# Torpedo-shaped survey AUV

## Who needs it
- Survey and search teams who map the seabed from small boats. They need an untethered vehicle that swims its lines alone and comes home with the data.
- We build about 10 a year, each to one customer's order. Instruments will differ between orders, so changing them must not mean redesigning the rest.

## What it must do
- Work at 1000 m and pass a pressure test at 1.25 times that depth.
- Reach 2.5 m/s, and survey for 6 hours at 1.5 m/s or more in cold water.
- Carry side-scan sonar on both sides (260, 330 and 800 kHz), an echo sounder, bottom-tracking velocity, inertial and satellite navigation, depth, sound speed and an acoustic modem.
- Hold heading and depth without rolling the sonar picture.

## Getting it back
- Float when stopped, in sea water of 1.02 to 1.03 kg/l.
- Surface by itself if power or computer fails.
- Then report its position and be visible at night for at least 24 hours.

## Handling
- Length at most 2.4 m; everything passes a 650 x 650 mm opening.
- Mass in air at most 75 kg.
- Steering surfaces survive a 100 N sideways knock at the tip.

## Deck and workshop
- Switch on and off, charge and unload data without opening the hull. A full charge takes at most 14 hours.
- Any electronics can be reached and removed with hand tools.

## Who makes it
- A small marine engineering firm with general machining, sheet work, welding, printing and an electronics bench. Local suppliers cast, mould, coat, heat-treat and make circuit boards; subsea components are bought.

## Design

Depth sets the hull, endurance sets the battery, and between them they fix most of the vehicle. At 1000 m the sea presses with 100 bar, and the test raises that to 125. For power I budget a mean of 185 W at a survey speed of 1.7 m/s, so six hours take 1110 Wh. Sixteen lithium iron phosphate cells of 3.2 V and 30 Ah hold 1536 Wh. If cold water leaves 85% of that and I keep a tenth for the ascent, 1175 Wh remain, or 6.3 hours. Lighter cells gain nothing, because the vehicle must weigh nearly what it displaces and the saving would go back in as ballast.

**A hull that stands 125 bar**

I want each fin on its own servo, directly in line. A 40 mm servo body, 1 mm of gap, a 16 mm coupler, 4 mm of clearance and a 20 mm gland add up to 81 mm of radius, even with the servo's back on the axis. A 150 mm hull is therefore out. I choose 200 mm, for which honed tube with an 8 mm wall can be bought.

Mean hoop stress at test is 12.5 x 100 / 8 = 156 MPa. A port in the wall raises it about 2.5 times, to 390 MPa; with ovality and the flat under each fitting I estimate 475. That rules out 6061 for the two tubes with ports, so the control and sonar tubes are 7075-T6, yield 500. A 6 mm wall would bear 12.5 x 100 / 6 x 2.5 = 521 MPa, which is too much. The battery tube has no ports and stays 6061-T6; with ovality I estimate 225 MPa at test, against a guaranteed yield of about 240.

One long tube would be simplest, but an unstiffened 8 mm tube buckles at 2E/(1 - 0.09) x (8/192)³ = 11 MPa, or 111 bar, below the test. So I cut the hull into modules and put a T-section ring at each of the four seams. The rings act as frames, which I estimate lifts buckling to 190 bar, and they also give the customer's instruments a section of their own. Each ring carries two O-rings a side and sixteen countersunk M4 screws in blind holes outside the seals. Screws keep the skin flush, which a clamp band would not.

The nose housing carries the modem, Doppler log, echo sounder and depth gauge. Its room is bored 2 mm above the axis, which leaves 21 mm of wall at both the modem's seat and the log's. In 6061 that is tight too: I estimate 180 MPa at 100 bar, so 225 at test. The dome and tail cone are flooded fairings and carry no pressure.

**Turning things through the hull**

At 2.5 m/s I estimate 76 N of drag. The 160 mm four-bladed propeller then asks 1.9 N m at 1550 rpm, or 308 W. A frameless 85 mm motor rated at 2.4 N m drives it without gears. A rotating seal at that speed and 100 bar would wear, so I use a magnet coupling through a titanium cup with the sea inside it. Its 2 mm wall bears 10 x 21 / 2 = 105 MPa. Titanium conducts far worse than aluminium, so the turning magnets lose less power in it. The coupling should slip near 7.5 N m, above the driver's 4.6 N m limit. The wet shaft runs in three ceramic bearings, two of them side by side for the thrust.

Linked fins would need only two servos, but they can't fight roll. The weight sits about 5.5 mm below the buoyancy, which rights the hull with 65 x 9.81 x 0.0055 = 3.5 N m at most. Propeller torque of 1.9 N m alone would heel it 33 degrees and spoil the sonar picture. Hence four fins and four servos.

At full speed a fin lifts up to 65 N, about 35 mm ahead of its shaft, which makes 2.3 N m. Sea pressure also pushes the 10 mm shaft inward with 10 x 78.5 = 785 N, taken by a collar on a flanged bush. With that friction and the seals' I estimate 5.4 N m to bring a fin back at full depth, against a servo rated at 6 and peaking at 10. The shaft ends in a tongue that slides into a slotted coupler, so the servo takes no end load. The sea shrinks the tail housing by roughly 0.1 mm on the radius, so the servo carrier is centred by dowels in radial slots.

The fins are milled from acetal. The weakest place in a knock is the shaft's half-round tang at its inner screw. I estimate 425 MPa there under 150 N at the tip, so I order strain-hardened 316 bar with a yield of 690.

**Coming up again**

The trimmed vehicle floats with 0.5 kg of lift. An aluminium keel sheds another 1.4 kg in water. An electromagnet would drop it at every switch-off and draw power all day. I use a permanent magnet instead, whose coil cancels it when a rescue board sends a pulse, and two 15 N springs throw the keel clear. The rescue board has its own 3.2 Ah battery and also flashes the strobes and feeds the radio. At 65 mA on average that is 3.2 / 0.065 = 49 hours, and I count on 40 in the cold.

The aerial and the lamps stand in a glass tube, which passes both light and radio and bears 10 x 28 / 6 = 47 MPa in compression. Glass can break, so the mast's leads are potted where they enter the hull. A potted lead can't come out with a failed aerial, so two screws hold the aerial to its post, and it plugs into a socket on the lead's end.

Trim plates sit on studs under the dome and the tail cone, about 980 mm from the centre of buoyancy, where a little weight levels the vehicle.

**Making ten a year**

At this number no mould or casting pattern pays. Hull tubes are sawn, with their sealing bores turned. Rings, shafts and bulkheads are turned. The racks' sheets and the trim plates are laser-cut, and the hood is printed. Wet structural aluminium is to be hard anodised, which the model still lacks on the joint rings, stern bulkhead and stern tube, and zinc anodes guard it. The hub has its own anode, because the ceramic bearings cut the rotor off from the hull's. Motor, servos, cells, instruments and deck sockets are bought.

The control, battery and sonar modules are each built on a disc screwed to a joint ring, wired and tried on the bench, and then have their tube slid over them. The tail's electronics go in on the servo carrier, and the nose's on its joint ring. A 51 V pair and a data trunk cross every seam on plugs, with loops that let the seam open 140 mm. Section boards make 24 V locally. I build the thruster first, then fit fins and servo pack to the tail, and add modules forward from there. The battery's tube goes on only once its ring is screwed to the control tube. A vacuum draws the seams shut and checks the seals. To open one, I remove its screws and let in up to 0.5 bar of air, which pushes with 1340 N. That can fling a loose module at whoever stands before it. Before release there must be a tried restraint that joins both modules before the screws come out, and stops them once the O-rings have let the air go. How it grips the flush tubes has still to be worked out, and how it stops a module that the air has pushed for about 12 mm, with up to 1340 x 0.012 = 16 J. The air takes longer to escape than the module to move, so each further millimetre before the stop adds up to 1.3 J, and the stop must then hold the 1340 N.

**Against the brief**

- Depth and test: to be tested. I estimate 475 MPa against 500 at the port edges, and 225 against 240 in the battery tube and nose. That is too close to call, so all three need a finer stress calculation before the test, and a thicker wall where it fails. The bought instruments are rated for 1000 m, so their makers must agree to the 125 bar test. The deck sockets, vacuum valve and pinger have no depth rating yet and need one.
- 2.5 m/s: 1.9 N m against 2.4 rated; to be tested in water.
- Six hours: 6.3 at 1.7 m/s by calculation; cold capacity to be tested. At top speed it is far less.
- Instruments: all carried; performance to be tested. Apart from satellite navigation, other ones change only the sonar section and the nose, as long as the trim plates can balance them.
- Roll, heading and depth: to be tested. Below 1 m/s the fins can't hold roll, so the driver limits torque to 1.1 N m, which still heels the hull 18 degrees. Servo torque at depth has only a tenth in hand.
- Floating: by estimate from 1.017 kg/l up, with the trim plates set for the water, but not shown until a finished vehicle is weighed afloat. At 1.02 kg/l some 0.7 kg of unforeseen weight would sink it, and foam would have to go into the flooded fairings. In fresh water it sinks unless floats are added.
- Surfacing by itself: to be tested. The drop needs a live rescue battery; without it only the 0.5 kg of lift remains.
- 24 hours of signals: 40 by estimate. The mast stands aft of the centre of buoyancy and the keel hangs ahead of it, so the hull will float bow-up once the keel is gone, and the aerial's height above water is to be tested.
- Size: met, 2150 mm long of 2400 allowed, and 472 wide by 546 high for the 650 x 650 opening.
- Mass: met, 63 kg rated; I expect 65.4 wired and trimmed, against 75 allowed.
- 100 N knock: to be tested. By calculation the tang bears 425 x 100 / 150 = 283 MPa of its 690. At the tip's trailing edge the knock also turns the servo with 100 x 0.061 = 6.1 N m, just over its rating but under its peak of 10.
- Charge: met, 30 Ah at 2.5 A is 12 hours, with 14 allowed. The switch's key goes in through the hood; the charging and data sockets are reached by taking out its two screws.
- Service: missed until the seams have their restraint, which the model lacks. Apart from that, the racks, the instruments and the aerial come out with hand tools; the aerial is reached by unbolting the mast's base, which lifts off with the glass.

design.py (build123d, millimetres) builds the pieces and their assembly, and ends with product, the parts list, where each made piece names the folder of its shop programs. Its other words: bodies: what moves as one, the first standing still; joins: how the copies of a body hold; joints: a tree, each at 0 in the pose drawn; holds_by: the pair that keeps a setting, or hand, or load; couples: gears, screws, belts and cables; springs: their two ends; order: each copy with the way it comes from, and how far; show: about six seconds of the product at work; stands: false if it is held, hung or bolted down; comes_out: pulls right out; yearly: how many are made in a year; spec: the ratings, loads, sizes and flows of such a product; drives: what moves each axis; balances: it walks, flies, swims or balances; harnesses: wires and cables with their ends, holds and runs, cut to length. Part 1 of 4:

FILE: design.py
"""Aurora survey AUV: five modules on four joint rings, four driven fins and a magnet-coupled propeller.

Stations run forward from the stern and heights count from the hull axis.
Angles about the axis count from the top toward starboard.
"""

import math
from collections import namedtuple

from build123d import *


# Hull
LENGTH = 2150
HULL_R = 100
# Precision cylinder tube, bought honed to 184 H9 and ground to 200 h9, round within 0.2 in radius. With the joint rings as frames
# the hull buckles at 190 bar, and its plain wall bears 225 MPa, ovality included, at the test pressure of 125 bar
HULL_WALL = 8
HULL_BORE_R = HULL_R - HULL_WALL
TAIL_SEAM, CONTROL_SEAM, BATTERY_SEAM, NOSE_SEAM = SEAMS = (440, 800, 1335, 1895)
EDGE = 0.4  # broken edges and small lead-ins

# Module joints; a seam is drawn shut by vacuum, and parted by up to 0.5 bar of air through the vacuum valve, which gives 1340 N
JOINT_R = 92.5  # 185 H8 sealing bore
JOINT_DEPTH = 38
LEAD_IN = 1  # at 30 degrees, for the O-rings
LEAD_IN_LENGTH = LEAD_IN / math.tan(math.radians(30))
MOUTH_R, MOUTH_DEPTH = JOINT_R + LEAD_IN, 17  # wider, so that the O-rings pass the screw holes untouched
SPIGOT_PLAY = 0.05
RING_HALF, RING_BORE_R, RING_WEB, RING_WEB_R = 37, 82.5, 6, 70
RING_GROOVES = (22, 30)
JOINT_SCREW_OFFSET = 13
JOINT_SCREW_ANGLES = (30, 60, 120, 150, 210, 240, 300, 330)
JOINT_SCREW_SINK = 0.6
INDEX_D, INDEX_OFFSET, INDEX_ANGLE, INDEX_FOOT_R = 4, 3, 90, 87.5
INDEX_NOTCH = 4.2
KEY_PIN, KEY_NOTCH_DEPTH = 8, 6  # on top of each ring's aft half, under the skin
O_RING_GROOVES = {2: (2.7, 1.55), 3.5: (4.7, 2.9)}  # cord: width and depth of its ISO 3601 groove

# Hull ports, M12 x 1; an O-ring lies in a groove under each fitting's head, which seats metal on metal
# A port's edge bears 380 MPa in compression at 100 bar and 475 at the test, so the two tubes with ports are 7075-T6, yield 500
PORT_D, PORT_PITCH, PORT_HEAD_D, PORT_SEAT_D = 12, 1, 23, 24
PORT_STEM, PORT_RELIEF = 7.2, 1.5  # the wall takes five turns, with thread locker; the sea only presses a fitting home
PORT_R = HULL_BORE_R + PORT_STEM
DECK_STEM, SADDLE_WASHER, DECK_NUT = 18, (12.2, 22, 4), (18, 6)  # what is worked by hand also has a lock nut inside
PORT_SEAL_D, PORT_CORD = 15, 2  # the ring hugs the groove's inner wall, where the sea presses it
STUD_HEIGHT, STUD_FLATS, STUD_FLAT_HEIGHT = 10, 19, 5

# Nose
DOME_X = LENGTH - HULL_R
DOME_WALL, DOME_SPIGOT, DOME_SPIGOT_R = 5, 8, 95
NOSE_BORE_R, NOSE_BORE_Z, NOSE_CORNER, NOSE_BULKHEAD = 74, 2, 6, 22
BULKHEAD_X = DOME_X + DOME_SPIGOT
PILLAR = 60
DOME_SCREWS = ((0, 43), (-17, -42), (17, -42))
DOME_SCREW_X, DOME_SCREW_BORE = 2130, 8
DOME_PLUG_D, DOME_PLUG = 13, 3  # lies flush over the upper screw
DOME_PLUG_ANGLE = math.degrees(math.acos(DOME_SCREWS[0][1] / HULL_R))
SOUNDER_D, SOUNDER_FACE = 45, 2149
DRAIN_ANGLE, DRAIN_TILT = 17, 13  # the small hole under the sounder, which drains its bore
GAUGE_AT = (-50, 0)
ANODE_FLATS, ANODE_LENGTH, ANODE_STUD, ANODE_R = 17, 22, 8, 58
VENT_D = 3  # lets the air out of the flooded fairings
CHIN_X, CHIN_D, CHIN_TOP, CHIN_BOTTOM, CHIN_WEB = 2132, 22, 37, 69, 13
MODEM_X, MODEM_D, MODEM_SEAT, MODEM_TOP = 1947, 58, 97, 155
LOG_X, LOG_D, LOG_TOP, LOG_RIM, LOG_BOTTOM, LOG_BEAM = 1983, 128, 108, 125, 136, 22
LOG_SEAT, LOG_SEAT_D, LOG_NECK_D, LOG_NECK, LOG_NECK_PLAY, LOG_GROOVES = 93, 72, 60, 92, 0.09, (5, 10)
LOG_SCREW_PITCH, LOG_SCREW_HEAD, LOG_SCREW_SEAT, LOG_SCREW_SPOT = 78, 116, 89, 10

# Trim: one stack under the dome and one under the tail cone, each about 980 from the centre of buoyancy. As drawn the vehicle lies
# level in seawater with 0.5 kg of lift, and rights itself with up to 3.5 N m. With both stacks off it floats so in water of 1.017 kg/l;
# the studs have room for 2 kg more. One shim tilts it 3.5 degrees
TRIM, SHIM, TRIM_PLATES, SHIMS, STERN_PLATES = 3, 0.5, 1, 5, 3
TRIM_R, TRIM_TOP, TRIM_STUD_AT, TRIM_STUD = 82, -24, (42, -52), 50
STERN_WEIGHT_R, STERN_STUD_AT, STERN_STUD = (44, 69), (38, -38), 40
STUD_GRIP = 8.5

# Side-scan arrays
ARRAY_X, ARRAY_ANGLES = 1688, (111, -111)
HOLDER_LENGTH, HOLDER_R, HOLDER_TAPER, HOLDER_FOOT, HOLDER_HEIGHT = 314, 22, 42, 97, 20
ARRAY_LENGTH, ARRAY_WIDTH, ARRAY_DEPTH, ARRAY_CORNER = 210, 17, 11, 3.5
ARRAY_SCREW, ARRAY_SCREW_SEAT, ARRAY_SCREW_BORE = 121, 113, 11
ARRAY_STEM_D, ARRAY_STEM_END, ARRAY_SHOULDER_D, ARRAY_GROOVE = 12, 92, 16, 95.5

# Keel
KEEL_X, KEEL_LENGTH, KEEL_WIDTH, KEEL_DEPTH, KEEL_ROUND, KEEL_GAP = 1606, 480, 46, 46, 20, 0.8
PROBE_X, FLOOD_D, FLOOD_PITCH, FLOOD_DEPTHS = 1438, 4, 11, (7, 17)
KEEL_PLUG_ANGLES = (30, 27)  # down from the bow, and out from the centre plane
KEEL_STUDS, KEEL_PLAY = (1500, 1790), 0.3  # the keel seats on the studs' heads
MAGNET_D, MAGNET_HEIGHT, KEEL_POCKET_D, PROBE_FLOOR = 34, 22, 36, 127
ARMATURE, ARMATURE_GAP, ARMATURE_SPANNER_R = 10, 0.8, 11
KEEL_WEB, KEEL_BORE, KEEL_CHAMFER, KEEL_HOLE = 4.4, 14, 1, 6.7  # the armature's screw goes in from the keel's underside
CUSHION, CUSHION_SQUEEZE = 4, 0.7  # lets the armature swivel, and draws the keel up with 80 to 120 N against 52 of weight and springs
ARMATURE_SLEEVE = (4.3, 6, ARMATURE_GAP + KEEL_WEB + CUSHION - CUSHION_SQUEEZE)
EJECTOR_D, EJECTOR_WIRE, EJECTOR_COILS, EJECTOR_FREE, EJECTOR = 12, 1, 6, 36, 22  # 15 N each
STUD_TOP, MAGNET_FACE = PORT_R + STUD_HEIGHT, PORT_R + MAGNET_HEIGHT
KEEL_FLOOR = MAGNET_FACE + ARMATURE + ARMATURE_GAP

# Mast and hood
MAST_X, MAST_D, MAST_WALL, MAST_TOP, MAST_FOOT = 703, 56, 6, 310, 138
BASE_WIDTH, BASE_CORNERS, BASE_BOTTOM, BASE_TOP, BASE_COLLAR = 94, (3, 15), 104, 156, 5
BASE_BOLT_PITCH, BASE_BOLT_SEAT, BASE_BOLT_HOLE, BASE_BOLT_BORE, BASE_GROOVE = (34, 76), 149, 8.3, 10.5, 148
# Each bolt tightens through a washer and a sleeve onto a steel insert, so that neither acrylic nor PVC bears its preload
MAST_WASHER, MAST_SLEEVE = (5.3, 10, 1), (5.3, 8, BASE_BOLT_SEAT - BASE_BOTTOM)
INSERT_D, INSERT = 8, 8
TRUNK_D, TRUNK_TOP, TRUNK_GROOVES, TRUNK_BORE, TRUNK_SOCKET_D, TRUNK_SOCKET = 30, 126, (109, 115), 7, 20, 10
TRUNK_FLATS = 27
POST_D, POST_TOP, POST_BORE = 29.6, 273, 10
STROBES = ((256, -90), (222, 0))  # height and bearing from the bow of two pairs, each back to back: they light the whole horizon
STROBE_NOTCH, STROBE_FLOOR, STROBE_SIZE, STROBE_HOLES = 26, 7, (20, 22), ((-7, -8), (7, 8))
AERIAL_D, AERIAL_HEIGHT, AERIAL_FOOT, AERIAL_SCREW = 20, 6, 1.5, 12.5
AERIAL_PLUG, AERIAL_SOCKET, AERIAL_COLLAR = (3.5, 4.5), (6, 9), (8, 1)  # diameter and length; the socket stays in the post, on the potted lead
SADDLE_AFT = 590
PAD_AFT, PAD_FRONT, PAD_TOP, SADDLE_STUD_X, PINGER_Y = 603, 653, 118, 620, 27
HOOD_AFT, HOOD_FRONT, HOOD_WIDTH, HOOD_WALL = 500, MAST_X - BASE_WIDTH / 2 - EDGE, BASE_WIDTH, 3
HOOD_NOTCH_AFT, HOOD_NOTCH_TOP = 523, 101
HOOD_SCREW_X, HOOD_SCREW_Z = 644, 111
HOOD_PLATE_AT, HOOD_PLATE_SIZE = (575, 128), (84, 39, 0.8)
DECK_PORTS = {"switch": (565, 12), "charge": (565, -12), "data": (525, 12), "valve": (525, -12)}

# Tail
TAIL_END, TAIL_STEP, TAIL_STEP_R, TAIL_ROUND_X = 150, 2.5, 91.5, 180
STERN_BORE_R, STERN_LAND, STERN_HAUNCH, TAIL_ROOM_R, TAIL_BAY_R = 65, 20, 11, 91.5, 93.5
BAND_AFT, BAND_FRONT, BAND_R, BAND_RECESS = 215, 290, 80, (272, 282)
CONE_END, CONE_ANGLE, CONE_WALL, CONE_THREAD, CONE_PITCH, CONE_NUT = 42, 38, 3, 32, 1.5, 12

# Fins
FIN_X = 243
FINS = {"upper rudder": 0, "starboard plane": 90, "lower rudder": 180, "port plane": 270}
FIN_ROOT, FIN_TIP, FIN_TRAIL = 103, 236, 61
FIN_CHORDS, FIN_THICKNESSES, FIN_EDGE, FIN_CORNER = (140, 115), (8, 5), 1.5, 4
FIN_RANGE = 30
FIN_SHAFT_D, FIN_SHAFT_PLAY = 10, 0.03
TANG_D, TANG_END, TANG_SCREWS, TANG_SCREW_D, TANG_SCREW_HOLE, TANG_SCREW_HEAD = 14, 136, (110, 130), 3, 3.2, 3.1
TANG_TURNS = (0, 180, 0, 0)  # both planes have their tangs underneath
GLAND_D, GLAND_SEAT = 34, 96
GLAND_SHANK_D, GLAND_STEP, GLAND_THREAD, GLAND_PITCH, GLAND_GROOVE = 28, 88, 24, 1.5, 92
BUSH_D, BUSH_LENGTH, BUSH_FLANGE_D, BUSH_FLANGE, BUSH_SEAT = 12, 4, 18, 1, 97
ROTARY_SEALS, ROTARY_SEAL_D, ROTARY_SEAL_WIDTH = (86.6, 90.4), 14.9, 2.2
CIRCLIP_R = 77.8
TONGUE, TONGUE_END, TONGUE_LENGTH, TONGUE_PLAY, SLOT_FLARE = 5, 70.5, 6, 0.1, (5.5, 15)  # the flare: from, degrees
COUPLER_D, COUPLER_R, COUPLER_LENGTH, COUPLER_SCREW = 18, 60, 16, 4
COUPLER_PILOT_D, COUPLER_PILOT, COUPLER_SOCKET = 8.1, 8.5, 7.2  # the pilot leaves room for the broach's chips
SERVO_LENGTH, SERVO_WIDTH, SERVO_HEIGHT, SERVO_FACE_R = 60, 34, 40, 59
SERVO_SHAFT_D, SERVO_SHAFT, SERVO_FLATS = 10, 8, 8  # its end is a hexagon
SERVO_SCREWS = ((-10, 26), (10, 52))  # across, radius
CARRIER, CARRIER_R, CARRIER_ARM, CARRIER_EAR, CARRIER_SCREW_R = 4, 91.5, 44, 12, 86
BOARD_PILLAR = 70  # brings the tail board's plugs to the tail's mouth
DOWEL_D, DOWEL, DOWEL_GRIP, DOWELS = 4, 14, 8, ((13, 85), (13, -85), (85, 13))  # they fit one way only
DOWEL_SLOT = (DOWEL_D + 1, DOWEL_D + 0.02)  # radial, so that the carrier stays centred while the sea squeezes the hull

# Propeller
HUB_X, HUB_LENGTH, HUB_D, HUB_WASHER = 16, 24, 38, (8.4, 16, 1.6)
BLADES, PROPELLER_R, PROPELLER_PITCH, PROPELLER_ANGLE, BLADE_FILLET = 4, 80, 135, 15, 3
BLADE_SECTIONS = ((12, 17, 5), (30, 27, 4.5), (55, 38, 3.5), (PROPELLER_R, 35, 2.5))  # radius, chord, thickness
SHAFT_END, SHAFT_FRONT, SHAFT_D, SHAFT_THREAD = 8, 110.5, 12, 8
DRIVE_PIN_X, DRIVE_PIN_D, DRIVE_PIN, DRIVE_SLOT = 37, 3, 24, 4.8
HUB_ANODE, HUB_ANODE_BORE, HUB_ANODE_SCREW_R = 5, 20, 14.5  # the ceramic bearings cut the rotor off from the hull's anodes

# Thruster
WET_BEARING, WET_BEARINGS = (12, 24, 6), (44, 50, 75)
MOTOR_BEARING, MOTOR_BEARINGS = (15, 32, 9), (147, 192)
SEAT_GRIP = 0.01  # M7 bearing seats in aluminium
STERN_X, STERN_FLANGE_X, STERN_FRONT, STERN_GROOVES = 80, 136, 168, (155, 162)
STERN_BARREL_R, STERN_ROOM_R, STERN_FLANGE_R, STERN_SCREW_R = 42, 35, 82, 74
TUBE_FLANGE, TUBE_FLANGE_R, TUBE_PILOT, TUBE_SCREW_R = 6, 40, 3, 34
CUP_BORE_R, CUP_WALL, CUP_DEPTH, CUP_END, CUP_CORNER = 20, 2, 37, 8, 2
CUP_FLANGE, CUP_FLANGE_R, CUP_SPIGOT, CUP_SPIGOT_R, CUP_GROOVE = 4, 28, 12.5, 25, 8.5
COUPLING_X, COUPLING_LENGTH, INNER_MAGNETS, OUTER_MAGNETS = 94, 22, (14, 19), (22.5, 28)
INNER_ROTOR_X = WET_BEARINGS[2] + WET_BEARING[2]
BELL_R, BELL_FLOOR_X, BELL_HUB_X = 32, 130, 146
ROTOR_BORE, END_GAP, END_WASHER = 10, 0.5, 1.6
KEY, KEY_LENGTH, KEY_SEAT, KEYWAY_TOP, KEYS = 3, 12, 3.2, 6.4, (92, 138.5)  # DIN 6885
MOTOR_X, MOTOR_FRONT, MOTOR_R, STATOR_X, STATOR_ANGLE = 144, 198, 50, 163, -55
MOTOR_FLANGE, MOTOR_FLANGE_R, MOTOR_SCREW_R = 5, 61, 56
SHIELD, SHIELD_SCREW_R = 4, 46.3
ROTOR_OVERHANG, LEAD_R, LEAD_ANGLES, LEAD_STUB, LEAD_WAY_D = 2, 36.5, (170, 190, 210), 15, 9
DRUM_HOLE_D, DRUM_HOLE_R = 12, 17

# Racks
DISC, DISC_R, DISC_SCREW_R, DISC_WINDOW_R = 3, 91.5, 86, 77
RAIL, RAIL_Y, TRAY, TRAY_TOP, TRAY_INSET, TRAY_SCREW_INSET = 10, 66, 3, -20, 2, 20
RAIL_Z = TRAY_TOP - TRAY - RAIL / 2
CONTROL_RACK = (TAIL_SEAM + RING_HALF + DISC, 276)  # start, length
SONAR_RACK = (BATTERY_SEAM + RING_HALF + DISC, 400)
CONTROL_TIES, SONAR_TIES, TIE_Y = (545, 640), (1440, 1550, 1660), 58
POST_HEIGHT, FOOT_TOP, FOOT_BOTTOM = 37, -20, -76
POSTS = [*[(disc, y, POST_HEIGHT) for disc, row in enumerate(((42, -42), (42, 24, -24, -42), (42, -24, -42), (42, 24, -24, -42)), 1) for y in row],
         (2, 24, -POST_HEIGHT), (2, -24, -POST_HEIGHT)]  # for cable ties: disc, y, z
BOARD_SIZE, BOARD_PITCH, LAMINATE, STANDOFF = (110, 76), (102, 68), 1.6, 10
LEAK_SIZE, LEAK_PITCH, LEAK_HEIGHTS = (30, 20), 22, (-80, -66)  # in a bilge, and in the nose's joint ring
LEAK_TURN, LEAK_LUG = 15, 14  # off the keel line, clear of the leads there; 0.12 litre in the sonar tube, or 0.07 in the control tube, wets the comb
CONTROL_BOARD_X, SONAR_BOARD_X, COMPUTER_X = 705, 1722, 524
RESCUE_SIZE, RESCUE_Z, RESCUE_HOLES = (76, 52), -32, ((-33, -1.5), (33, -1.5), (0, -17))

# Boxed electronics: size, and each socket's kind and place on the lid
Unit = namedtuple("Unit", "size sockets")
UNIT_FLANGE, UNIT_INSET = 2, 4
SOCKETS = {"JST XH 4": (12.6, 6), "JST XH 2": (7.6, 6), "JST PH 5": (12.1, 4.8), "JST PH 3": (8.1, 4.8),
           "XT60 2": (15.8, 8.5), "MR30 3": (12, 5.8), "RJ45": (13.8, 13.3), "SMA": (8.3, 8.3)}
UNITS = {
    "Motor driver": Unit((88, 40, 22), {"power": ("XT60 2", 24, 10), "phases": ("MR30 3", 0, 10), "hall": ("JST PH 5", -22, -10), "port": ("JST XH 4", -24, 10)}),
    "Computer": Unit((100, 72, 18), {"port": ("JST XH 4", 28, -26), "lan": ("RJ45", 10, 24)}),
    "Network switch": Unit((104, 28, 18), {"port": ("JST XH 4", 34, 0), "computer": ("RJ45", 10, 0), "deck": ("RJ45", -11, 0), "sonar": ("RJ45", -32, 0)}),
    "Radio": Unit((100, 28, 16), {"port": ("JST XH 4", -2, 0), "aerial": ("SMA", -26, 0), "reserve": ("JST XH 2", 26, 0)}),
    "Emergency battery": Unit((100, 38, 38), {"out": ("JST XH 2", -20, 0)}),
    "Inertial unit": Unit((90, 70, 40), {"port": ("JST XH 4", 24, -26)}),
    "Sonar processor": Unit((100, 100, 24), {"port": ("JST XH 4", 10, -40), "lan": ("RJ45", -26, 38), "starboard": ("JST PH 3", -32, -40), "port array": ("JST PH 3", 32, -40)}),
    "Modem": Unit((100, 40, 16), {"port": ("JST XH 4", -4, -10), "head": ("JST PH 3", -24, -10)}),
}
CONTROL_UNITS = {"Computer": COMPUTER_X, "Network switch": 579, "Radio": 613}
SONAR_UNITS = {"Inertial unit": 1465, "Sonar processor": 1570, "Modem": 1652}

# Battery: two banks of eight cells in series
CELL_D, CELL_LENGTH, CELL_PITCH, POLE_D, POLE_HEIGHT = 46, 160, 48, 16, 4
LOW_ROW = -60
MIDDLE_ROW = LOW_ROW + CELL_PITCH * math.sin(math.radians(60))
TOP_ROW = MIDDLE_ROW + CELL_PITCH
CELLS = [(k * CELL_PITCH, z) for k, z in ((1, TOP_ROW), (1, MIDDLE_ROW), (0.5, LOW_ROW), (-0.5, LOW_ROW),
                                         (-1, MIDDLE_ROW), (0, MIDDLE_ROW), (0, TOP_ROW), (-1, TOP_ROW))]
CELL_HOLDER, CELL_FLOOR, CELL_SEAT_D, POLE_HOLE = 12, 3, 46.3, 24
TAP_WAYS, TAP_WAY_D = [(side * CELL_PITCH / 2, MIDDLE_ROW + CELL_PITCH / 2) for side in (1, -1)], 14
LOOM_NOTCH = (8, 46, 59)  # inner side, outer side, floor
RODS, ROD_LENGTH, ROD_TAIL, SPACER, SPACER_D, SPACER_WALL = ((54, -50), (-54, -50), (0, 62)), 445, 8, 42, 10, 2
BANK = CELL_LENGTH + 2 * CELL_FLOOR
BATTERY_X = CONTROL_SEAM + RING_HALF
BANKS = [BATTERY_X + DISC + SPACER + k * (BANK + SPACER) for k in range(2)]
LINK, LINK_WIDTH = 2, 16
TAG, TAG_D, TAP_REACH, TAP_HEIGHT = 0.8, 12, 24, 5
FUSE_D, FUSE_LENGTH, FUSE_REACH, FUSE_ANGLE = 11, 38, 52, 240
COVER, COVER_PILLAR, LOCK_NUT = 1.5, 25, 6.2
COVER_X = BANKS[1] + BANK + LOCK_NUT + COVER_PILLAR

# Catalogue units
FRAMELESS_MOTOR_OD = 85  # stator's outer diameter
FRAMELESS_MOTOR_STACK = 23  # length of the lamination stack
FRAMELESS_MOTOR_LEN = 34.0  # stator's length over both end windings
FRAMELESS_MOTOR_GAP_D = 63  # stator's inner diameter
FRAMELESS_MOTOR_GAP = 0.6  # air gap between rotor and stator
FRAMELESS_MOTOR_BORE = 51  # rotor's bore
FRAMELESS_MOTOR_RIM = 2.2  # bare rim on the stack's end faces, outside the windings
FRAMELESS_MOTOR_SLOTS = 18  # stator slots
FRAMELESS_MOTOR_POLES = 20  # rotor poles
FRAMELESS_MOTOR_HALL = 3  # Hall sensors, hung from a board over the upper windings down to the rotor's magnets; 0 if none
FRAMELESS_MOTOR_BOARD = 2.5  # height that the sensor board adds at +z
FRAMELESS_MOTOR_WIRE = 2  # phase lead's outer diameter

HEXAGON_STANDOFF_MALE_M = 3  # both threads, major diameter
HEXAGON_STANDOFF_MALE_PITCH = 0.5  # thread pitch
HEXAGON_STANDOFF_MALE_L = 10  # length of the hexagon, the height that it gives
HEXAGON_STANDOFF_MALE_STUD = 6  # stud length
HEXAGON_STANDOFF_MALE_AF = 5.5  # width across flats
HEXAGON_STANDOFF_MALE_DEPTH = 6  # female thread depth

FAN_S = 40  # side of the square frame
FAN_T = 10  # depth of the frame
FAN_P = 32  # pitch of the four screw holes
FAN_HOLE = 3.5  # screw hole
FAN_FL = 5  # thickness of each of the two flanges
FAN_BORE = 37.4  # air duct's inner diameter
FAN_HUB = 21  # rotor hub's diameter
FAN_BLADES = 7  # blades
FAN_ARMS = 3  # struts that hold the motor
FAN_ARM = 2  # depth of the struts
FAN_WIRE = 1.2  # lead's outer diameter

# Threads and screw heads
PITCHES = {3: 0.5, 4: 0.7, 5: 0.8, 6: 1, 8: 1.25}
CAP_HEADS = {3: (5.5, 2.5), 4: (7, 3), 5: (8.5, 4)}  # ISO 4762: diameter, key
BUTTON_HEADS = {3: (5.7, 2), 4: (7.6, 2.5), 5: (9.5, 3), 6: (10.5, 4)}  # ISO 7380
SINK = 2.24  # ISO 10642 head, in thread diameters

UP = (Align.CENTER, Align.CENTER, Align.MIN)
DOWN = (Align.CENTER, Align.CENTER, Align.MAX)
HULL = Pos(0, 0, FIN_TIP)
FLIP = Rot(180, 0, 0)


def radial(x, angle, r):
    """A place on the hull whose z points outward and whose x points forward."""
    return Pos(x, 0, 0) * Rot(angle, 0, 0) * Pos(0, 0, r)


def forward(x, y=0, z=0):
    """A place whose z points to the bow and whose y points up."""
    return Pos(x, y, z) * Location(Plane.YZ)


def aft(x, y=0, z=0):
    """A place whose z points to the stern and whose y points up."""
    return forward(x, y, z) * Rot(0, 180, 0)


def circle(place, r, count, start=0):
    return [place * Rot(0, 0, start + 360 * k / count) * Pos(r, 0, 0) for k in range(count)]


def corners(place, pitch):
    return [place * Pos(i * pitch[0] / 2, j * pitch[1] / 2, 0) for i in (-1, 1) for j in (-1, 1)]


def lifted(places, height):
    return [place * Pos(0, 0, height) for place in places]


def from_station(x, places):
    """Places on the vehicle, seen from a piece whose origin is at station x."""
    return [Pos(-x, 0, 0) * place for place in places]


def on_tray(x, height=0):
    return Pos(x, 0, TRAY_TOP + height) * Rot(0, 0, 90)


def under_tray(x):
    return on_tray(x, -TRAY) * Rot(0, 180, 0)


def unit_feet(name, place=Pos()):
    return corners(place, [side - 2 * UNIT_INSET for side in UNITS[name].size[:2]])


def joint_screws(x, r=HULL_R):
    return [radial(x, angle, r) for angle in JOINT_SCREW_ANGLES]


def tray_screws(rack):
    start, length = rack
    return corners(Pos(start + length / 2, 0, TRAY_TOP), (length - 2 * TRAY_SCREW_INSET, 2 * RAIL_Y))


def keel_plug(side):
    down, out = KEEL_PLUG_ANGLES
    bow = Pos(KEEL_LENGTH / 2 - KEEL_DEPTH, 0, 0) * Rot(0, 90 - down, 0)
    return bow * Pos(0, side * (KEEL_WIDTH / 2 - KEEL_ROUND), KEEL_DEPTH - KEEL_ROUND) * Rot(-side * out, 0, 0) * Pos(0, 0, KEEL_ROUND)


def pole(bank, cell, front):
    """The face of a cell's terminal."""
    x = BANKS[bank] + CELL_FLOOR
    return forward(x + CELL_LENGTH + POLE_HEIGHT, *CELLS[cell]) if front else aft(x - POLE_HEIGHT, *CELLS[cell])


def link_place(bank, k):
    """The link from cell k to the next."""
    a, b = (Plane(pole(bank, cell, k % 2 == 0)) for cell in (k, k + 1))
    return Location(Plane((a.origin + b.origin) / 2, b.origin - a.origin, a.z_dir))


def cell_screw(bank, cell, front):
    """Under it lie a link, or at a bank's end a ring terminal or the main fuse, and a tap's tag if there is one."""
    end = not front and cell in (0, 7)
    tap = (bank, cell) != (1, 7) if end else front == (cell % 2 == 0)
    return pole(bank, cell, front) * Pos(0, 0, (TAG if end else LINK) + TAG * tap)


# Places that two or more pieces share
FIN_PLACES = [radial(FIN_X, angle, 0) for angle in FINS.values()]
TANG_PLACES = [place * Rot(0, 0, turn) for place, turn in zip(FIN_PLACES, TANG_TURNS)]
FIN_SCREWS = [Pos(0, 0, r) * radial(0, 90, 0) for r in TANG_SCREWS]
STERN_SCREWS = circle(aft(TAIL_END), STERN_SCREW_R, 6)
TUBE_SCREWS = circle(aft(STERN_X), TUBE_SCREW_R, 6)
MOTOR_SCREWS = circle(forward(STERN_FRONT), MOTOR_SCREW_R, 4)
SHIELD_SCREWS = circle(forward(MOTOR_FRONT), SHIELD_SCREW_R, 4)
STATOR = Rot(STATOR_ANGLE, 0, 0) * Pos(STATOR_X, 0, 0) * Rot(0, 90, 0)
PROPELLER = Rot(PROPELLER_ANGLE, 0, 0)
CARRIER_SCREWS = circle(forward(BAND_FRONT), CARRIER_SCREW_R, 4)
CARRIER_DOWELS = [forward(BAND_FRONT, *at) for at in DOWELS]
DOWEL_SLOTS = [Pos(x, y) * Rot(0, 0, math.degrees(math.atan2(y, x))) for x, y in DOWELS]
HUB = PROPELLER * forward(HUB_X)
HUB_ANODE_SCREWS = circle(Pos(), HUB_ANODE_SCREW_R, 2)
SERVO_FEET = [Rot(angle, 0, 0) * forward(BAND_FRONT, *at) for angle in FINS.values() for at in SERVO_SCREWS]
ARRAY_PLACES = [radial(ARRAY_X, angle, 0) for angle in ARRAY_ANGLES]
ARRAY_STUDS = [place * Pos(end * ARRAY_SCREW, 0, PORT_R) for place in ARRAY_PLACES for end in (-1, 1)]
STUD_SEATS = [radial(SADDLE_STUD_X, 0, PORT_R), *ARRAY_STUDS, *[radial(x, 180, PORT_R) for x in KEEL_STUDS]]
SEATS = {**{name: radial(x, angle, PORT_R) for name, (x, angle) in DECK_PORTS.items()},
         "mast": radial(MAST_X, 0, PORT_R), "probe": radial(PROBE_X, 180, PORT_R), "magnet": radial(KEEL_X, 180, PORT_R),
         "modem": radial(MODEM_X, 0, MODEM_SEAT), "sounder": forward(BULKHEAD_X), "gauge": forward(BULKHEAD_X, *GAUGE_AT)}
DECK_WASHERS = lifted([SEATS[name] for name in DECK_PORTS], -PORT_STEM - SADDLE_WASHER[2])
CONTROL_SEATS = from_station(TAIL_SEAM, [SEATS[name] for name in ("mast", *DECK_PORTS)] + STUD_SEATS[:1])
SONAR_SEATS = from_station(BATTERY_SEAM, [SEATS["magnet"], SEATS["probe"], *STUD_SEATS[1:]])
ARRAY_SEATS = from_station(BATTERY_SEAM, lifted(ARRAY_PLACES, PORT_R))
CONTROL_FACES = [(CONTROL_SEATS[0], TRUNK_D + 1), *[(seat, PORT_SEAT_D) for seat in CONTROL_SEATS[1:]]]
SONAR_FACES = [(SONAR_SEATS[0], MAGNET_D + 1), *[(seat, PORT_SEAT_D) for seat in SONAR_SEATS[1:] + ARRAY_SEATS]]
KEEL = radial(KEEL_X, 180, HULL_R)
KEEL_PLUGS = [keel_plug(side) for side in (-1, 1)]
ARMATURE_PLACE = radial(KEEL_X, 180, MAGNET_FACE + ARMATURE) * FLIP
ARMATURE_FOOT = ARMATURE_PLACE * FLIP
CUSHION_SEAT = Pos(0, 0, KEEL_FLOOR + KEEL_WEB - HULL_R)
ARMATURE_WASHER = ARMATURE_FOOT * Pos(0, 0, ARMATURE_SLEEVE[2])
EJECTORS = [radial(x, 180, STUD_TOP) for x in KEEL_STUDS]
DOME_PLUG_SEAT = Rot(0, DOME_PLUG_ANGLE, 0) * Pos(0, 0, HULL_R - DOME_PLUG)
LOG = radial(LOG_X, 180, 0)
LOG_SCREWS = corners(LOG, (LOG_SCREW_PITCH, LOG_SCREW_PITCH))
MAST_BOLTS = [Pos(k * BASE_BOLT_PITCH[0], side * BASE_BOLT_PITCH[1] / 2, 0) for k in (-1, 0, 1) for side in (-1, 1)]
HOOD_SCREWS = [Pos(0, 0, HOOD_SCREW_Z) * radial(HOOD_SCREW_X, angle, HOOD_WIDTH / 2) for angle in (90, -90)]
PAD_WIDTH = HOOD_WIDTH - 2 * HOOD_WALL - 0.2
STROBE_PLACES = [Pos(MAST_X, 0, z) * Rot(0, 0, bearing) * forward(STROBE_FLOOR) for z, first in STROBES for bearing in (first, first + 180)]
AERIAL_SCREWS = [Pos(side * AERIAL_SCREW, 0, 0) for side in (-1, 1)]
RACKS = (CONTROL_RACK, SONAR_RACK)
RING_DISCS = [*[forward(x + RING_HALF) for x in SEAMS[:3]], aft(NOSE_SEAM - RING_HALF)]
DISC_FRONTS = [*[x + RING_HALF + DISC for x in SEAMS[:3]], NOSE_SEAM - RING_HALF]
TIE_POSTS = [forward(DISC_FRONTS[disc - 1], y, z) for disc, y, z in POSTS]
SECTION_BOARDS = [forward(BAND_FRONT + CARRIER + BOARD_PILLAR), on_tray(CONTROL_BOARD_X, STANDOFF), on_tray(SONAR_BOARD_X, STANDOFF),
                  aft(NOSE_SEAM - RING_HALF - DISC - STANDOFF)]
BATTERY_BOARD = aft(BATTERY_X - STANDOFF)
RESCUE_BOARD = forward(sum(CONTROL_RACK) + DISC + STANDOFF, 0, RESCUE_Z)
RESCUE_FEET = [RESCUE_BOARD * Pos(*at) for at in RESCUE_HOLES]
UNIT_PLACES = {"Motor driver": forward(BAND_FRONT + CARRIER), "Emergency battery": under_tray(CONTROL_BOARD_X),
               **{name: on_tray(x, STANDOFF * (name == "Computer")) for name, x in (CONTROL_UNITS | SONAR_UNITS).items()}}
BOARD_FEET = [foot for place in (*SECTION_BOARDS, BATTERY_BOARD) for foot in corners(place, BOARD_PITCH)]
LEAK_PROBES = [Rot(-LEAK_TURN, 0, 0) * forward(BAND_FRONT + CARRIER, 0, LEAK_HEIGHTS[0]),
               *[Rot(LEAK_TURN, 0, 0) * aft(sum(rack), 0, LEAK_HEIGHTS[0]) for rack in RACKS],
               forward(NOSE_SEAM - RING_HALF, 0, LEAK_HEIGHTS[1]), forward(BATTERY_X + DISC, 0, LEAK_HEIGHTS[0])]
PACK_MINUS, BANK_PLUS, PACK_PLUS = [pole(bank, k, False) for bank, k in ((0, 0), (0, 7), (1, 0))]
MAIN_FUSE = PACK_PLUS * Rot(0, 0, FUSE_ANGLE)
LINK_TAPS = [[link_place(bank, k) * Pos(-CELL_PITCH / 2, 0, LINK) for k in range(7)] for bank in range(2)]
TAPS = [PACK_MINUS, *LINK_TAPS[0], BANK_PLUS * Rot(0, 0, 180), *LINK_TAPS[1][::-1], PACK_PLUS * Pos(0, 0, TAG)]
THERMISTOR = link_place(0, 5) * Pos(11, 0, LINK)
FAN_PLACE = under_tray(COMPUTER_X)
TRIM_STUDS, STERN_STUDS = ([Pos(side * y, z, 0) for side in (-1, 1)] for y, z in (TRIM_STUD_AT, STERN_STUD_AT))
BOW_STACK, STERN_STACK = forward(BULKHEAD_X), aft(STERN_FLANGE_X)
TRIM_SEATS, STERN_SEATS = [BOW_STACK * at for at in TRIM_STUDS], [STERN_STACK * at for at in STERN_STUDS]
ANODES = [aft(STERN_FLANGE_X, 0, ANODE_R), forward(BULKHEAD_X, ANODE_R)]

# Holes: z of each place points out of the hole's mouth
Drilling = namedtuple("Drilling", "place d depth thread thread_depth sink reamed", defaults=(0, 0, 0, False))


def plain(places, d, depth, sink=0, reamed=False):
    return [Drilling(place, d, depth, sink=sink, reamed=reamed) for place in places]


def tapped(places, thread, depth, pitch=None):
    pitch = pitch or PITCHES[thread]
    return [Drilling(place, round(thread - pitch, 1), depth + 1.6 * pitch, thread, depth) for place in places]


def joint_holes(*stations):
    return plain([place for x in stations for place in joint_screws(x)], 4.5, HULL_WALL + 1, 4 * SINK + 2 * JOINT_SCREW_SINK)


def tube_holes(length, seats=()):
    return joint_holes(JOINT_SCREW_OFFSET, length - JOINT_SCREW_OFFSET) + tapped(seats, PORT_D, 12, PORT_PITCH)


def tray_holes(rack, board_x, units, more=()):
    feet = [*corners(on_tray(board_x), BOARD_PITCH), *[foot for name, x in units.items() for foot in unit_feet(name, on_tray(x))], *more]
    return tapped([Pos(-rack[0], 0, TRAY - TRAY_TOP) * foot for foot in feet], 3, TRAY + 2)


def probe_holes(height, thickness, turn=0):
    return tapped([Rot(0, 0, turn) * Pos(side * LEAK_PITCH / 2, height, thickness) for side in (-1, 1)], 3, thickness + 2)


def cone_point(radius):
    """Where the straight cone leaves the round of that radius, from the cone's aft end."""
    angle = math.radians(CONE_ANGLE)
    return TAIL_ROUND_X - CONE_END - radius * math.sin(angle), radius * math.cos(angle)


RING_HOLES = [
    *tapped([place for end in (-1, 1) for place in joint_screws(end * JOINT_SCREW_OFFSET, MOUTH_R)], 4, 7.2),
    *tapped(circle(forward(RING_HALF), DISC_SCREW_R, 4, 45) + circle(aft(-RING_HALF), DISC_SCREW_R, 4, 45), 4, 9),
    *plain([radial(INDEX_OFFSET, INDEX_ANGLE, MOUTH_R), radial(-INDEX_OFFSET, 0, MOUTH_R)], INDEX_D, MOUTH_R - INDEX_FOOT_R + 1)]
CONTROL_TUBE_HOLES = tube_holes(CONTROL_SEAM - TAIL_SEAM, CONTROL_SEATS)
BATTERY_TUBE_HOLES = tube_holes(BATTERY_SEAM - CONTROL_SEAM)
SONAR_TUBE_HOLES = tube_holes(NOSE_SEAM - BATTERY_SEAM, SONAR_SEATS) + plain(ARRAY_SEATS, ARRAY_STEM_D, 10, ARRAY_STEM_D + 1, True)
NOSE_HOLES = [
    *joint_holes(JOINT_SCREW_OFFSET),
    *tapped(from_station(NOSE_SEAM, [SEATS[name] for name in ("modem", "sounder", "gauge")]), PORT_D, NOSE_BULKHEAD + 4, PORT_PITCH),
    *tapped([forward(BULKHEAD_X - NOSE_SEAM, *at) for at in DOME_SCREWS], 4, 10),
    *tapped(from_station(NOSE_SEAM, TRIM_SEATS + ANODES[1:]), 5, 10.5),
    *tapped(from_station(NOSE_SEAM, lifted(LOG_SCREWS, LOG_SCREW_SEAT)), 5, 9.5)]
DOME_HOLES = [
    *plain([forward(DOME_SCREW_X - DOME_X, *at) for at in DOME_SCREWS], 4.5, 14),
    *tapped([radial(CHIN_X - DOME_X, 180, CHIN_TOP)], 4, 9),
    *plain([Rot(0, 90 + DRAIN_ANGLE, 0) * Pos(0, 0, HULL_R + EDGE) * Rot(0, DRAIN_TILT, 0)], VENT_D, 17),
    *plain([Rot(0, 180 - angle, 0) * Pos(0, 0, HULL_R) for angle in (12, 22)], 6, DOME_WALL + 2),  # flood holes
    *plain([Rot(-15, 0, 0) * Rot(0, 9, 0) * Pos(0, 0, HULL_R)], VENT_D, DOME_WALL + 2)]
TAIL_HOLES = [*joint_holes(TAIL_SEAM - JOINT_SCREW_OFFSET - TAIL_END), *tapped(from_station(TAIL_END, STERN_SCREWS), 5, 13),
              *tapped(from_station(TAIL_END, CARRIER_SCREWS), 4, 10), *plain(from_station(TAIL_END, CARRIER_DOWELS), DOWEL_D, DOWEL_GRIP + 3, reamed=True)]
CONE_HOLES = plain([radial(cone_point(HULL_R)[0], angle, cone_point(HULL_R)[1]) * Rot(0, -CONE_ANGLE, 0) * Pos(-20, 0, 0)
                    for angle in (0, 90, 180, 270)], 6, CONE_WALL + 2)  # flood holes, which also take a pin spanner
CONE_HOLES += plain([Pos(TAIL_ROUND_X - CONE_END, 0, 0) * Rot(angle, 0, 0) * Rot(0, -24, 0) * Pos(0, 0, HULL_R) for angle in FINS.values()], VENT_D, CONE_WALL + 2)
STERN_HOLES = [*plain(from_station(STERN_X, lifted(STERN_SCREWS, TAIL_END - STERN_FLANGE_X)), 5.5, TAIL_END - STERN_FLANGE_X + 1),
               *tapped(from_station(STERN_X, TUBE_SCREWS), 4, 7.5), *tapped(from_station(STERN_X, MOTOR_SCREWS), 4, 9),
               *tapped(from_station(STERN_X, STERN_SEATS + ANODES[:1]), 5, 10)]
STERN_TUBE_HOLES = plain(from_station(CONE_END, lifted(TUBE_SCREWS, TUBE_FLANGE)), 4.5, TUBE_FLANGE + 1, 4 * SINK)
MOTOR_HOLES = [*plain(from_station(MOTOR_X, lifted(MOTOR_SCREWS, MOTOR_FLANGE)), 4.5, MOTOR_FLANGE + 1),
               *tapped(from_station(MOTOR_X, SHIELD_SCREWS), 3, 8)]
LEAD_WAYS = [STATOR * Rot(0, 0, angle) * Pos(LEAD_R, 0, MOTOR_FRONT + SHIELD - STATOR_X) for angle in (0, *LEAD_ANGLES)]
SHIELD_HOLES = [*plain(from_station(MOTOR_BEARINGS[1], lifted(SHIELD_SCREWS, SHIELD)), 3.4, SHIELD + 1),
                *plain(from_station(MOTOR_BEARINGS[1], LEAD_WAYS), LEAD_WAY_D, SHIELD + 3)]
SHAFT_HOLES = plain([radial(DRIVE_PIN_X - SHAFT_END, 0, SHAFT_D / 2)], DRIVE_PIN_D, SHAFT_D + 1, reamed=True)
END_HOLE, STUD_HOLE = tapped([aft(0)], 4, 10) + tapped([Pos(0, 0, STUD_HEIGHT)], 5, 9.5)
TANG_HOLES = tapped(FIN_SCREWS, TANG_SCREW_D, TANG_D / 2 + 1.5)
GLAND_HOLES = plain(circle(Pos(0, 0, HULL_R), 13, 4, 45), 3, 2)  # for a pin spanner
COUPLER_HOLES = tapped([forward(COUPLER_D / 2, 0, COUPLER_SCREW)], 5, 7.5)
CARRIER_FACE = Pos(0, 0, CARRIER)
CARRIER_HOLES = [*plain([CARRIER_FACE * Rot(0, 0, angle) * Pos(*at) for angle in FINS.values() for at in SERVO_SCREWS], 3.4, CARRIER + 1, 3 * SINK),
                 *tapped(unit_feet("Motor driver", CARRIER_FACE) + corners(CARRIER_FACE, BOARD_PITCH), 3, CARRIER + 2),
                 *probe_holes(LEAK_HEIGHTS[0], CARRIER, -LEAK_TURN)]
DRUM_HOLES = plain(circle(forward(STATOR_X + FRAMELESS_MOTOR_STACK + ROTOR_OVERHANG - BELL_FLOOR_X - END_GAP), DRUM_HOLE_R, 7), DRUM_HOLE_D, 31)
HUB_HOLES = tapped([FLIP * place for place in HUB_ANODE_SCREWS], 3, 8)
FOOT_HOLES = probe_holes(LEAK_HEIGHTS[0], DISC, LEAK_TURN) + tapped([Pos(y, z + RESCUE_Z, DISC) for y, z in RESCUE_HOLES], 3, DISC + 2)
DISC_HOLES = [*[hole for height in LEAK_HEIGHTS for hole in probe_holes(height, DISC)],
              *tapped(corners(Pos(0, 0, DISC), BOARD_PITCH) + [Pos(*at, DISC) for at in sorted({post[1:] for post in POSTS})], 3, DISC + 2)]
CONTROL_TRAY_HOLES = tray_holes(CONTROL_RACK, CONTROL_BOARD_X, CONTROL_UNITS,
                                corners(on_tray(COMPUTER_X), (FAN_P, FAN_P)) + unit_feet("Emergency battery", on_tray(CONTROL_BOARD_X)))
SONAR_TRAY_HOLES = tray_holes(SONAR_RACK, SONAR_BOARD_X, SONAR_UNITS)
SADDLE_HOLES = [*tapped(lifted(MAST_BOLTS, BASE_BOTTOM), INSERT_D, 19),
                *tapped(from_station(MAST_X, lifted(HOOD_SCREWS, (PAD_WIDTH - HOOD_WIDTH) / 2)), 4, 11),
                *tapped([Pos(SADDLE_STUD_X - MAST_X, PINGER_Y, PAD_TOP)], 6, 10)]
KEEL_HOLES = [*plain([Pos(0, 0, z) * radial(PROBE_X - KEEL_X + k * FLOOD_PITCH, angle, KEEL_WIDTH / 2)
                      for angle in (90, -90) for z in FLOOD_DEPTHS for k in (-1, 0, 1)], FLOOD_D, 13),
              *plain([CUSHION_SEAT], KEEL_HOLE, KEEL_WEB + 1), *tapped(KEEL_PLUGS, 6, 12)]
ARMATURE_THREAD, = tapped([Pos(0, 0, ARMATURE)], 4, ARMATURE + 2)
ARMATURE_HOLES = plain(circle(Pos(0, 0, ARMATURE), ARMATURE_SPANNER_R, 2), 3, 2)  # for a pin spanner, between the magnet's poles


def rail_holes(length):
    tops = [Pos(x, 0, RAIL / 2) for x in (TRAY_SCREW_INSET, length - TRAY_SCREW_INSET)]
    return tapped([aft(0), forward(length)], 4, 9) + tapped(tops, 4, RAIL + 2)


def drill(holes):
    """Cuts drilled, tapped and countersunk holes into the piece that is being built."""
    tools = []
    for hole in holes:
        r, mouth = hole.d / 2, max(hole.d, hole.thread) / 2
        points = [(EDGE, 0), (EDGE, hole.sink / 2 + EDGE), (mouth - hole.sink / 2, mouth)] if hole.sink else [(0, 0), (0, mouth)]
        if hole.thread:
            points += [(-hole.thread_depth, mouth), (-hole.thread_depth, r)]
        with BuildPart() as tool:
            revolve(upright(*points, (-hole.depth, r), (-hole.depth - 0.6 * r, 0)))
        tools.append(hole.place * tool.part)
    add(tools, mode=Mode.SUBTRACT)


def half_section(*points, origin=0):
    """A sketch through (station, radius) points; a third number is the radius of the arc that ends there."""
    with BuildSketch() as sketch:
        with BuildLine():
            for a, b in zip(points, points[1:] + points[:1]):
                start, end = (a[0] - origin, a[1]), (b[0] - origin, b[1])
                if len(b) == 3:
                    RadiusArc(start, end, b[2])
                else:
                    Line(start, end)
        make_face()
    return sketch.sketch


def upright(*points):
    """The same for a piece that is turned about z: (height, radius) points."""
    return Plane.ZX * half_section(*points)


def notch(middle, width, land, root):
    """A groove's four corners, toward rising stations."""
    return [(middle - width / 2, land), (middle - width / 2, root), (middle + width / 2, root), (middle + width / 2, land)]


def o_ring_grooves(stations, bore, cord, play=SPIGOT_PLAY):
    width, depth = O_RING_GROOVES[cord]
    return [point for x in stations for point in notch(x, width, bore - play, bore - depth)]


def joint_mouth(seam, inward):
    """A module's end, from the floor of the sealing bore round to the outside."""
    return [(seam + inward * JOINT_DEPTH, JOINT_R), (seam + inward * (MOUTH_DEPTH + LEAD_IN_LENGTH), JOINT_R), (seam + inward * MOUTH_DEPTH, MOUTH_R),
            (seam + inward * EDGE, MOUTH_R), (seam, MOUTH_R + EDGE), (seam, HULL_R - EDGE), (seam + inward * EDGE, HULL_R)]


def cut_index_notch():
    with Locations(radial(0, INDEX_ANGLE, HULL_R)):
        Box(2 * INDEX_OFFSET, INDEX_NOTCH, HULL_WALL + 1, align=DOWN, mode=Mode.SUBTRACT)
        with Locations((INDEX_OFFSET, 0)):
            Cylinder(INDEX_NOTCH / 2, HULL_WALL + 1, align=DOWN, mode=Mode.SUBTRACT)


def key_notch(seam):
    with BuildSketch(Plane.YZ.offset(seam)) as plan:
        SlotCenterPoint((0, HULL_BORE_R), (0, INDEX_FOOT_R + KEY_PIN), INDEX_NOTCH)
    return plan.sketch


def with_seal_groove(fitting, face=0):
    """A port's fitting with the groove for its O-ring."""
    width, depth = O_RING_GROOVES[PORT_CORD]
    with BuildPart() as grooved:
        add(fitting)
        with BuildSketch(Plane.XY.offset(face)):
            Circle(PORT_SEAL_D / 2 + width)
            Circle(PORT_SEAL_D / 2, mode=Mode.SUBTRACT)
        extrude(amount=depth, mode=Mode.SUBTRACT)
    return grooved.part


def spot_face(places, d, height=40):
    with Locations(*places):
        Cylinder(d / 2, height, align=UP, mode=Mode.SUBTRACT)


def cut_hull(axis_z=0, gap=0):
    with Locations(Pos(0, 0, axis_z) * Rot(0, 90, 0)):
        Cylinder(HULL_R + gap, 2 * KEEL_LENGTH, mode=Mode.SUBTRACT)


def cut_key_seat(x):
    with BuildSketch(Plane((x, 0, KEY_SEAT))) as seat:
        SlotOverall(KEY_LENGTH, KEY)
    extrude(seat.sketch, KEY, mode=Mode.SUBTRACT)


def cut_keyway():
    Box(120, KEY + 0.02, KEYWAY_TOP, align=UP, mode=Mode.SUBTRACT)

# Pressure hull


def hull_tube(length, faces, holes):
    with BuildPart() as tube:
        revolve(half_section((JOINT_DEPTH, HULL_BORE_R), *joint_mouth(0, 1), *joint_mouth(length, -1)[::-1], (length - JOINT_DEPTH, HULL_BORE_R)), Axis.X)
        cut_index_notch()
        extrude(key_notch(length), -KEY_NOTCH_DEPTH, mode=Mode.SUBTRACT)
        for seat, d in faces:
            spot_face([seat], d)
        drill(holes)
    return tube.part


def make_control_tube():
    return hull_tube(CONTROL_SEAM - TAIL_SEAM, CONTROL_FACES, CONTROL_TUBE_HOLES)


def make_battery_tube():
    return hull_tube(BATTERY_SEAM - CONTROL_SEAM, [], BATTERY_TUBE_HOLES)


def make_sonar_tube():
    return hull_tube(NOSE_SEAM - BATTERY_SEAM, SONAR_FACES, SONAR_TUBE_HOLES)


def make_joint_ring():
    """Joins two modules, and is a T frame against buckling; its screw holes are blind and lie outside the seals."""
    r, grooves = JOINT_R - SPIGOT_PLAY, sorted(end * x for x in RING_GROOVES for end in (-1, 1))
    band, band_r = MOUTH_DEPTH - 0.5, MOUTH_R - 2 * SPIGOT_PLAY
    with BuildPart() as ring:
        revolve(half_section((-RING_HALF + EDGE, RING_BORE_R), (-RING_HALF, RING_BORE_R + EDGE), (-RING_HALF, r - LEAD_IN), (-RING_HALF + LEAD_IN, r),
                             *o_ring_grooves(grooves[:2], JOINT_R, 3.5), (-band, r), (-band, band_r - EDGE), (EDGE - band, band_r),
                             (band - EDGE, band_r), (band, band_r - EDGE), (band, r), *o_ring_grooves(grooves[2:], JOINT_R, 3.5),
                             (RING_HALF - LEAD_IN, r), (RING_HALF, r - LEAD_IN), (RING_HALF, RING_BORE_R + EDGE), (RING_HALF - EDGE, RING_BORE_R),
                             *notch(0, RING_WEB, RING_BORE_R, RING_WEB_R)[::-1]), Axis.X)
        drill(RING_HOLES)
    return ring.part


def turned_nose_housing():
    floor, spigot = NOSE_SEAM + JOINT_DEPTH, DOME_SPIGOT_R - SPIGOT_PLAY
    with BuildPart() as housing:
        revolve(half_section((floor, 0), *joint_mouth(NOSE_SEAM, 1), (DOME_X, HULL_R), (DOME_X, spigot), (BULKHEAD_X - LEAD_IN, spigot),
                             (BULKHEAD_X, spigot - LEAD_IN), (BULKHEAD_X, 0), origin=NOSE_SEAM), Axis.X)
    return housing.part


def nose_room():
    floor = BULKHEAD_X - NOSE_BULKHEAD - NOSE_SEAM
    with BuildPart() as room:
        revolve(half_section((0, 0), (floor, 0), (floor, NOSE_BORE_R - NOSE_CORNER), (floor - NOSE_CORNER, NOSE_BORE_R, -NOSE_CORNER), (0, NOSE_BORE_R)), Axis.X)
    return room.part


def make_nose_housing():
    """Its room is bored above the axis, which leaves 21 mm of wall at the log's bore and at the modem's port: 180 and 170 MPa at 100 bar."""
    log_seat = radial(LOG_X - NOSE_SEAM, 180, LOG_SEAT)
    with BuildPart() as housing:
        add(turned_nose_housing())
        add(Pos(0, 0, NOSE_BORE_Z) * nose_room(), mode=Mode.SUBTRACT)
        cut_index_notch()
        spot_face(from_station(NOSE_SEAM, [SEATS["modem"]]), MODEM_D + 0.6)
        spot_face([log_seat], LOG_SEAT_D + 0.6)
        spot_face(from_station(NOSE_SEAM, lifted(LOG_SCREWS, LOG_SCREW_SEAT)), LOG_SCREW_SPOT)
        with Locations(log_seat):
            Cylinder(LOG_NECK_D / 2, 30, align=DOWN, mode=Mode.SUBTRACT)
            Cone(LOG_NECK_D / 2, LOG_NECK_D / 2 + LEAD_IN, LEAD_IN_LENGTH, align=DOWN, mode=Mode.SUBTRACT)
        drill(NOSE_HOLES)
    return housing.part


def make_nose_dome():
    """A flooded fairing over the sounder and the depth gauge."""
    hole, seat, floor, inner = SOUNDER_D / 2 + 0.25, DOME_SPIGOT + 1, DOME_SPIGOT + PILLAR, HULL_R - DOME_WALL
    with BuildPart() as dome:
        revolve(half_section((0, DOME_SPIGOT_R), (0, HULL_R), (math.sqrt(HULL_R**2 - hole**2), hole, HULL_R), (floor, hole),
                             (floor, math.sqrt(inner**2 - floor**2)), (seat, math.sqrt(inner**2 - seat**2), -inner), (seat, DOME_SPIGOT_R)), Axis.X)
        spot_face([forward(DOME_SCREW_X - DOME_X, *at) for at in DOME_SCREWS], DOME_SCREW_BORE)
        spot_face([radial(CHIN_X - DOME_X, 180, CHIN_TOP)], CHIN_D + 0.2)
        spot_face([DOME_PLUG_SEAT], DOME_PLUG_D)
        drill(DOME_HOLES)
    return dome.part


def bow_plate(thickness):
    """It lies low, to keep the mast up when the keel is gone."""
    with BuildPart() as weight:
        with BuildSketch() as plan:
            Circle(TRIM_R)
            with Locations((0, TRIM_TOP)):
                Rectangle(2 * HULL_R, HULL_R, align=(Align.CENTER, Align.MAX), mode=Mode.INTERSECT)
            fillet(plan.vertices(), 3)
            with Locations(*DOME_SCREWS[1:]):
                Circle(4.75, mode=Mode.SUBTRACT)  # for the dome's pillars
            with Locations(*TRIM_STUDS):
                Circle(2.75, mode=Mode.SUBTRACT)
        extrude(amount=thickness)
    return weight.part


def make_trim_weight():
    return bow_plate(TRIM)


def make_trim_shim():
    return bow_plate(SHIM)


def make_stern_weight():
    with BuildPart() as weight:
        with BuildSketch() as plan:
            Circle(STERN_WEIGHT_R[1])
            Circle(STERN_WEIGHT_R[0], mode=Mode.SUBTRACT)
            Rectangle(2 * HULL_R, HULL_R, align=(Align.CENTER, Align.MAX), mode=Mode.INTERSECT)
            fillet(plan.vertices(), 3)
            with Locations(*STERN_STUDS):
                Circle(2.75, mode=Mode.SUBTRACT)
        extrude(amount=TRIM)
    return weight.part


def make_chin_fitting():
    r, height = CHIN_D / 2, CHIN_BOTTOM - CHIN_TOP
    with BuildPart() as chin:
        revolve(upright((0, 2.25), (0, r - EDGE), (EDGE, r), (height - 1.5, r), (height, r - 1.5, 1.5),
                        (height, DOME_SCREW_BORE / 2), (CHIN_WEB, DOME_SCREW_BORE / 2), (CHIN_WEB, 2.25)))
    return chin.part


def make_log_collar():
    with BuildPart() as collar:
        with BuildSketch(Plane.XY.offset(LOG_TOP)):
            Circle(LOG_D / 2)
            Circle(LOG_SEAT_D / 2 + 0.3, mode=Mode.SUBTRACT)
            with GridLocations(LOG_SCREW_PITCH, LOG_SCREW_PITCH, 2, 2):
                Circle(2.8, mode=Mode.SUBTRACT)
        extrude(amount=-40)
        cut_hull()
    return collar.part


def make_tail_housing():
    seam, step, land = TAIL_END + TAIL_STEP, TAIL_STEP_R - SPIGOT_PLAY, TAIL_END + STERN_LAND
    band, rib = BAND_RECESS
    with BuildPart() as housing:
        revolve(half_section((TAIL_END + LEAD_IN_LENGTH, STERN_BORE_R), (TAIL_END, STERN_BORE_R + LEAD_IN), (TAIL_END, step - EDGE), (TAIL_END + EDGE, step),
                             (seam, step), (seam, math.sqrt(HULL_R**2 - (TAIL_ROUND_X - seam) ** 2)), (TAIL_ROUND_X, HULL_R, HULL_R),
                             *joint_mouth(TAIL_SEAM, -1)[::-1], (TAIL_SEAM - JOINT_DEPTH, TAIL_BAY_R), (BAND_FRONT + CARRIER, TAIL_BAY_R),
                             (BAND_FRONT + CARRIER, JOINT_R), (BAND_FRONT, JOINT_R), (BAND_FRONT, BAND_R),
                             (rib, BAND_R), (rib, TAIL_ROOM_R), (band, TAIL_ROOM_R), (band, BAND_R),
                             (BAND_AFT, BAND_R), (BAND_AFT, TAIL_ROOM_R), (land + STERN_HAUNCH, TAIL_ROOM_R),
                             (land, TAIL_ROOM_R - STERN_HAUNCH), (land, STERN_BORE_R), origin=TAIL_END), Axis.X)
        extrude(key_notch(TAIL_SEAM - TAIL_END), -KEY_NOTCH_DEPTH, mode=Mode.SUBTRACT)
        ports = from_station(TAIL_END, FIN_PLACES)
        spot_face(lifted(ports, GLAND_SEAT), GLAND_D + 0.4)
        spot_face(lifted(ports, GLAND_STEP - 0.5), GLAND_SHANK_D)
        spot_face(lifted(ports, BAND_R - 5), GLAND_THREAD)
        with Locations(*lifted(ports, GLAND_SEAT)):
            Cone(GLAND_SHANK_D / 2, GLAND_SHANK_D / 2 + LEAD_IN, LEAD_IN_LENGTH, align=DOWN, mode=Mode.SUBTRACT)
        drill(TAIL_HOLES)
    return housing.part


def make_tail_cone():
    """A flooded fairing that screws onto the stern tube until its rim seats on the tail housing."""
    centre, rim, inner = TAIL_ROUND_X - CONE_END, TAIL_END + TAIL_STEP - CONE_END, HULL_R - CONE_WALL
    slope = math.tan(math.radians(CONE_ANGLE))
    (x_out, r_out), (x_in, r_in) = cone_point(HULL_R), cone_point(inner)
    with BuildPart() as cone:
        revolve(half_section((0, CONE_THREAD / 2), (0, r_out - slope * x_out), (x_out, r_out), (rim, math.sqrt(HULL_R**2 - (centre - rim) ** 2), HULL_R),
                             (rim, TAIL_STEP_R), (centre - math.sqrt(inner**2 - TAIL_STEP_R**2), TAIL_STEP_R), (x_in, r_in, -inner),
                             (CONE_NUT, r_in - slope * (x_in - CONE_NUT)), (CONE_NUT, CONE_THREAD / 2)), Axis.X)
        drill(CONE_HOLES)
    return cone.part
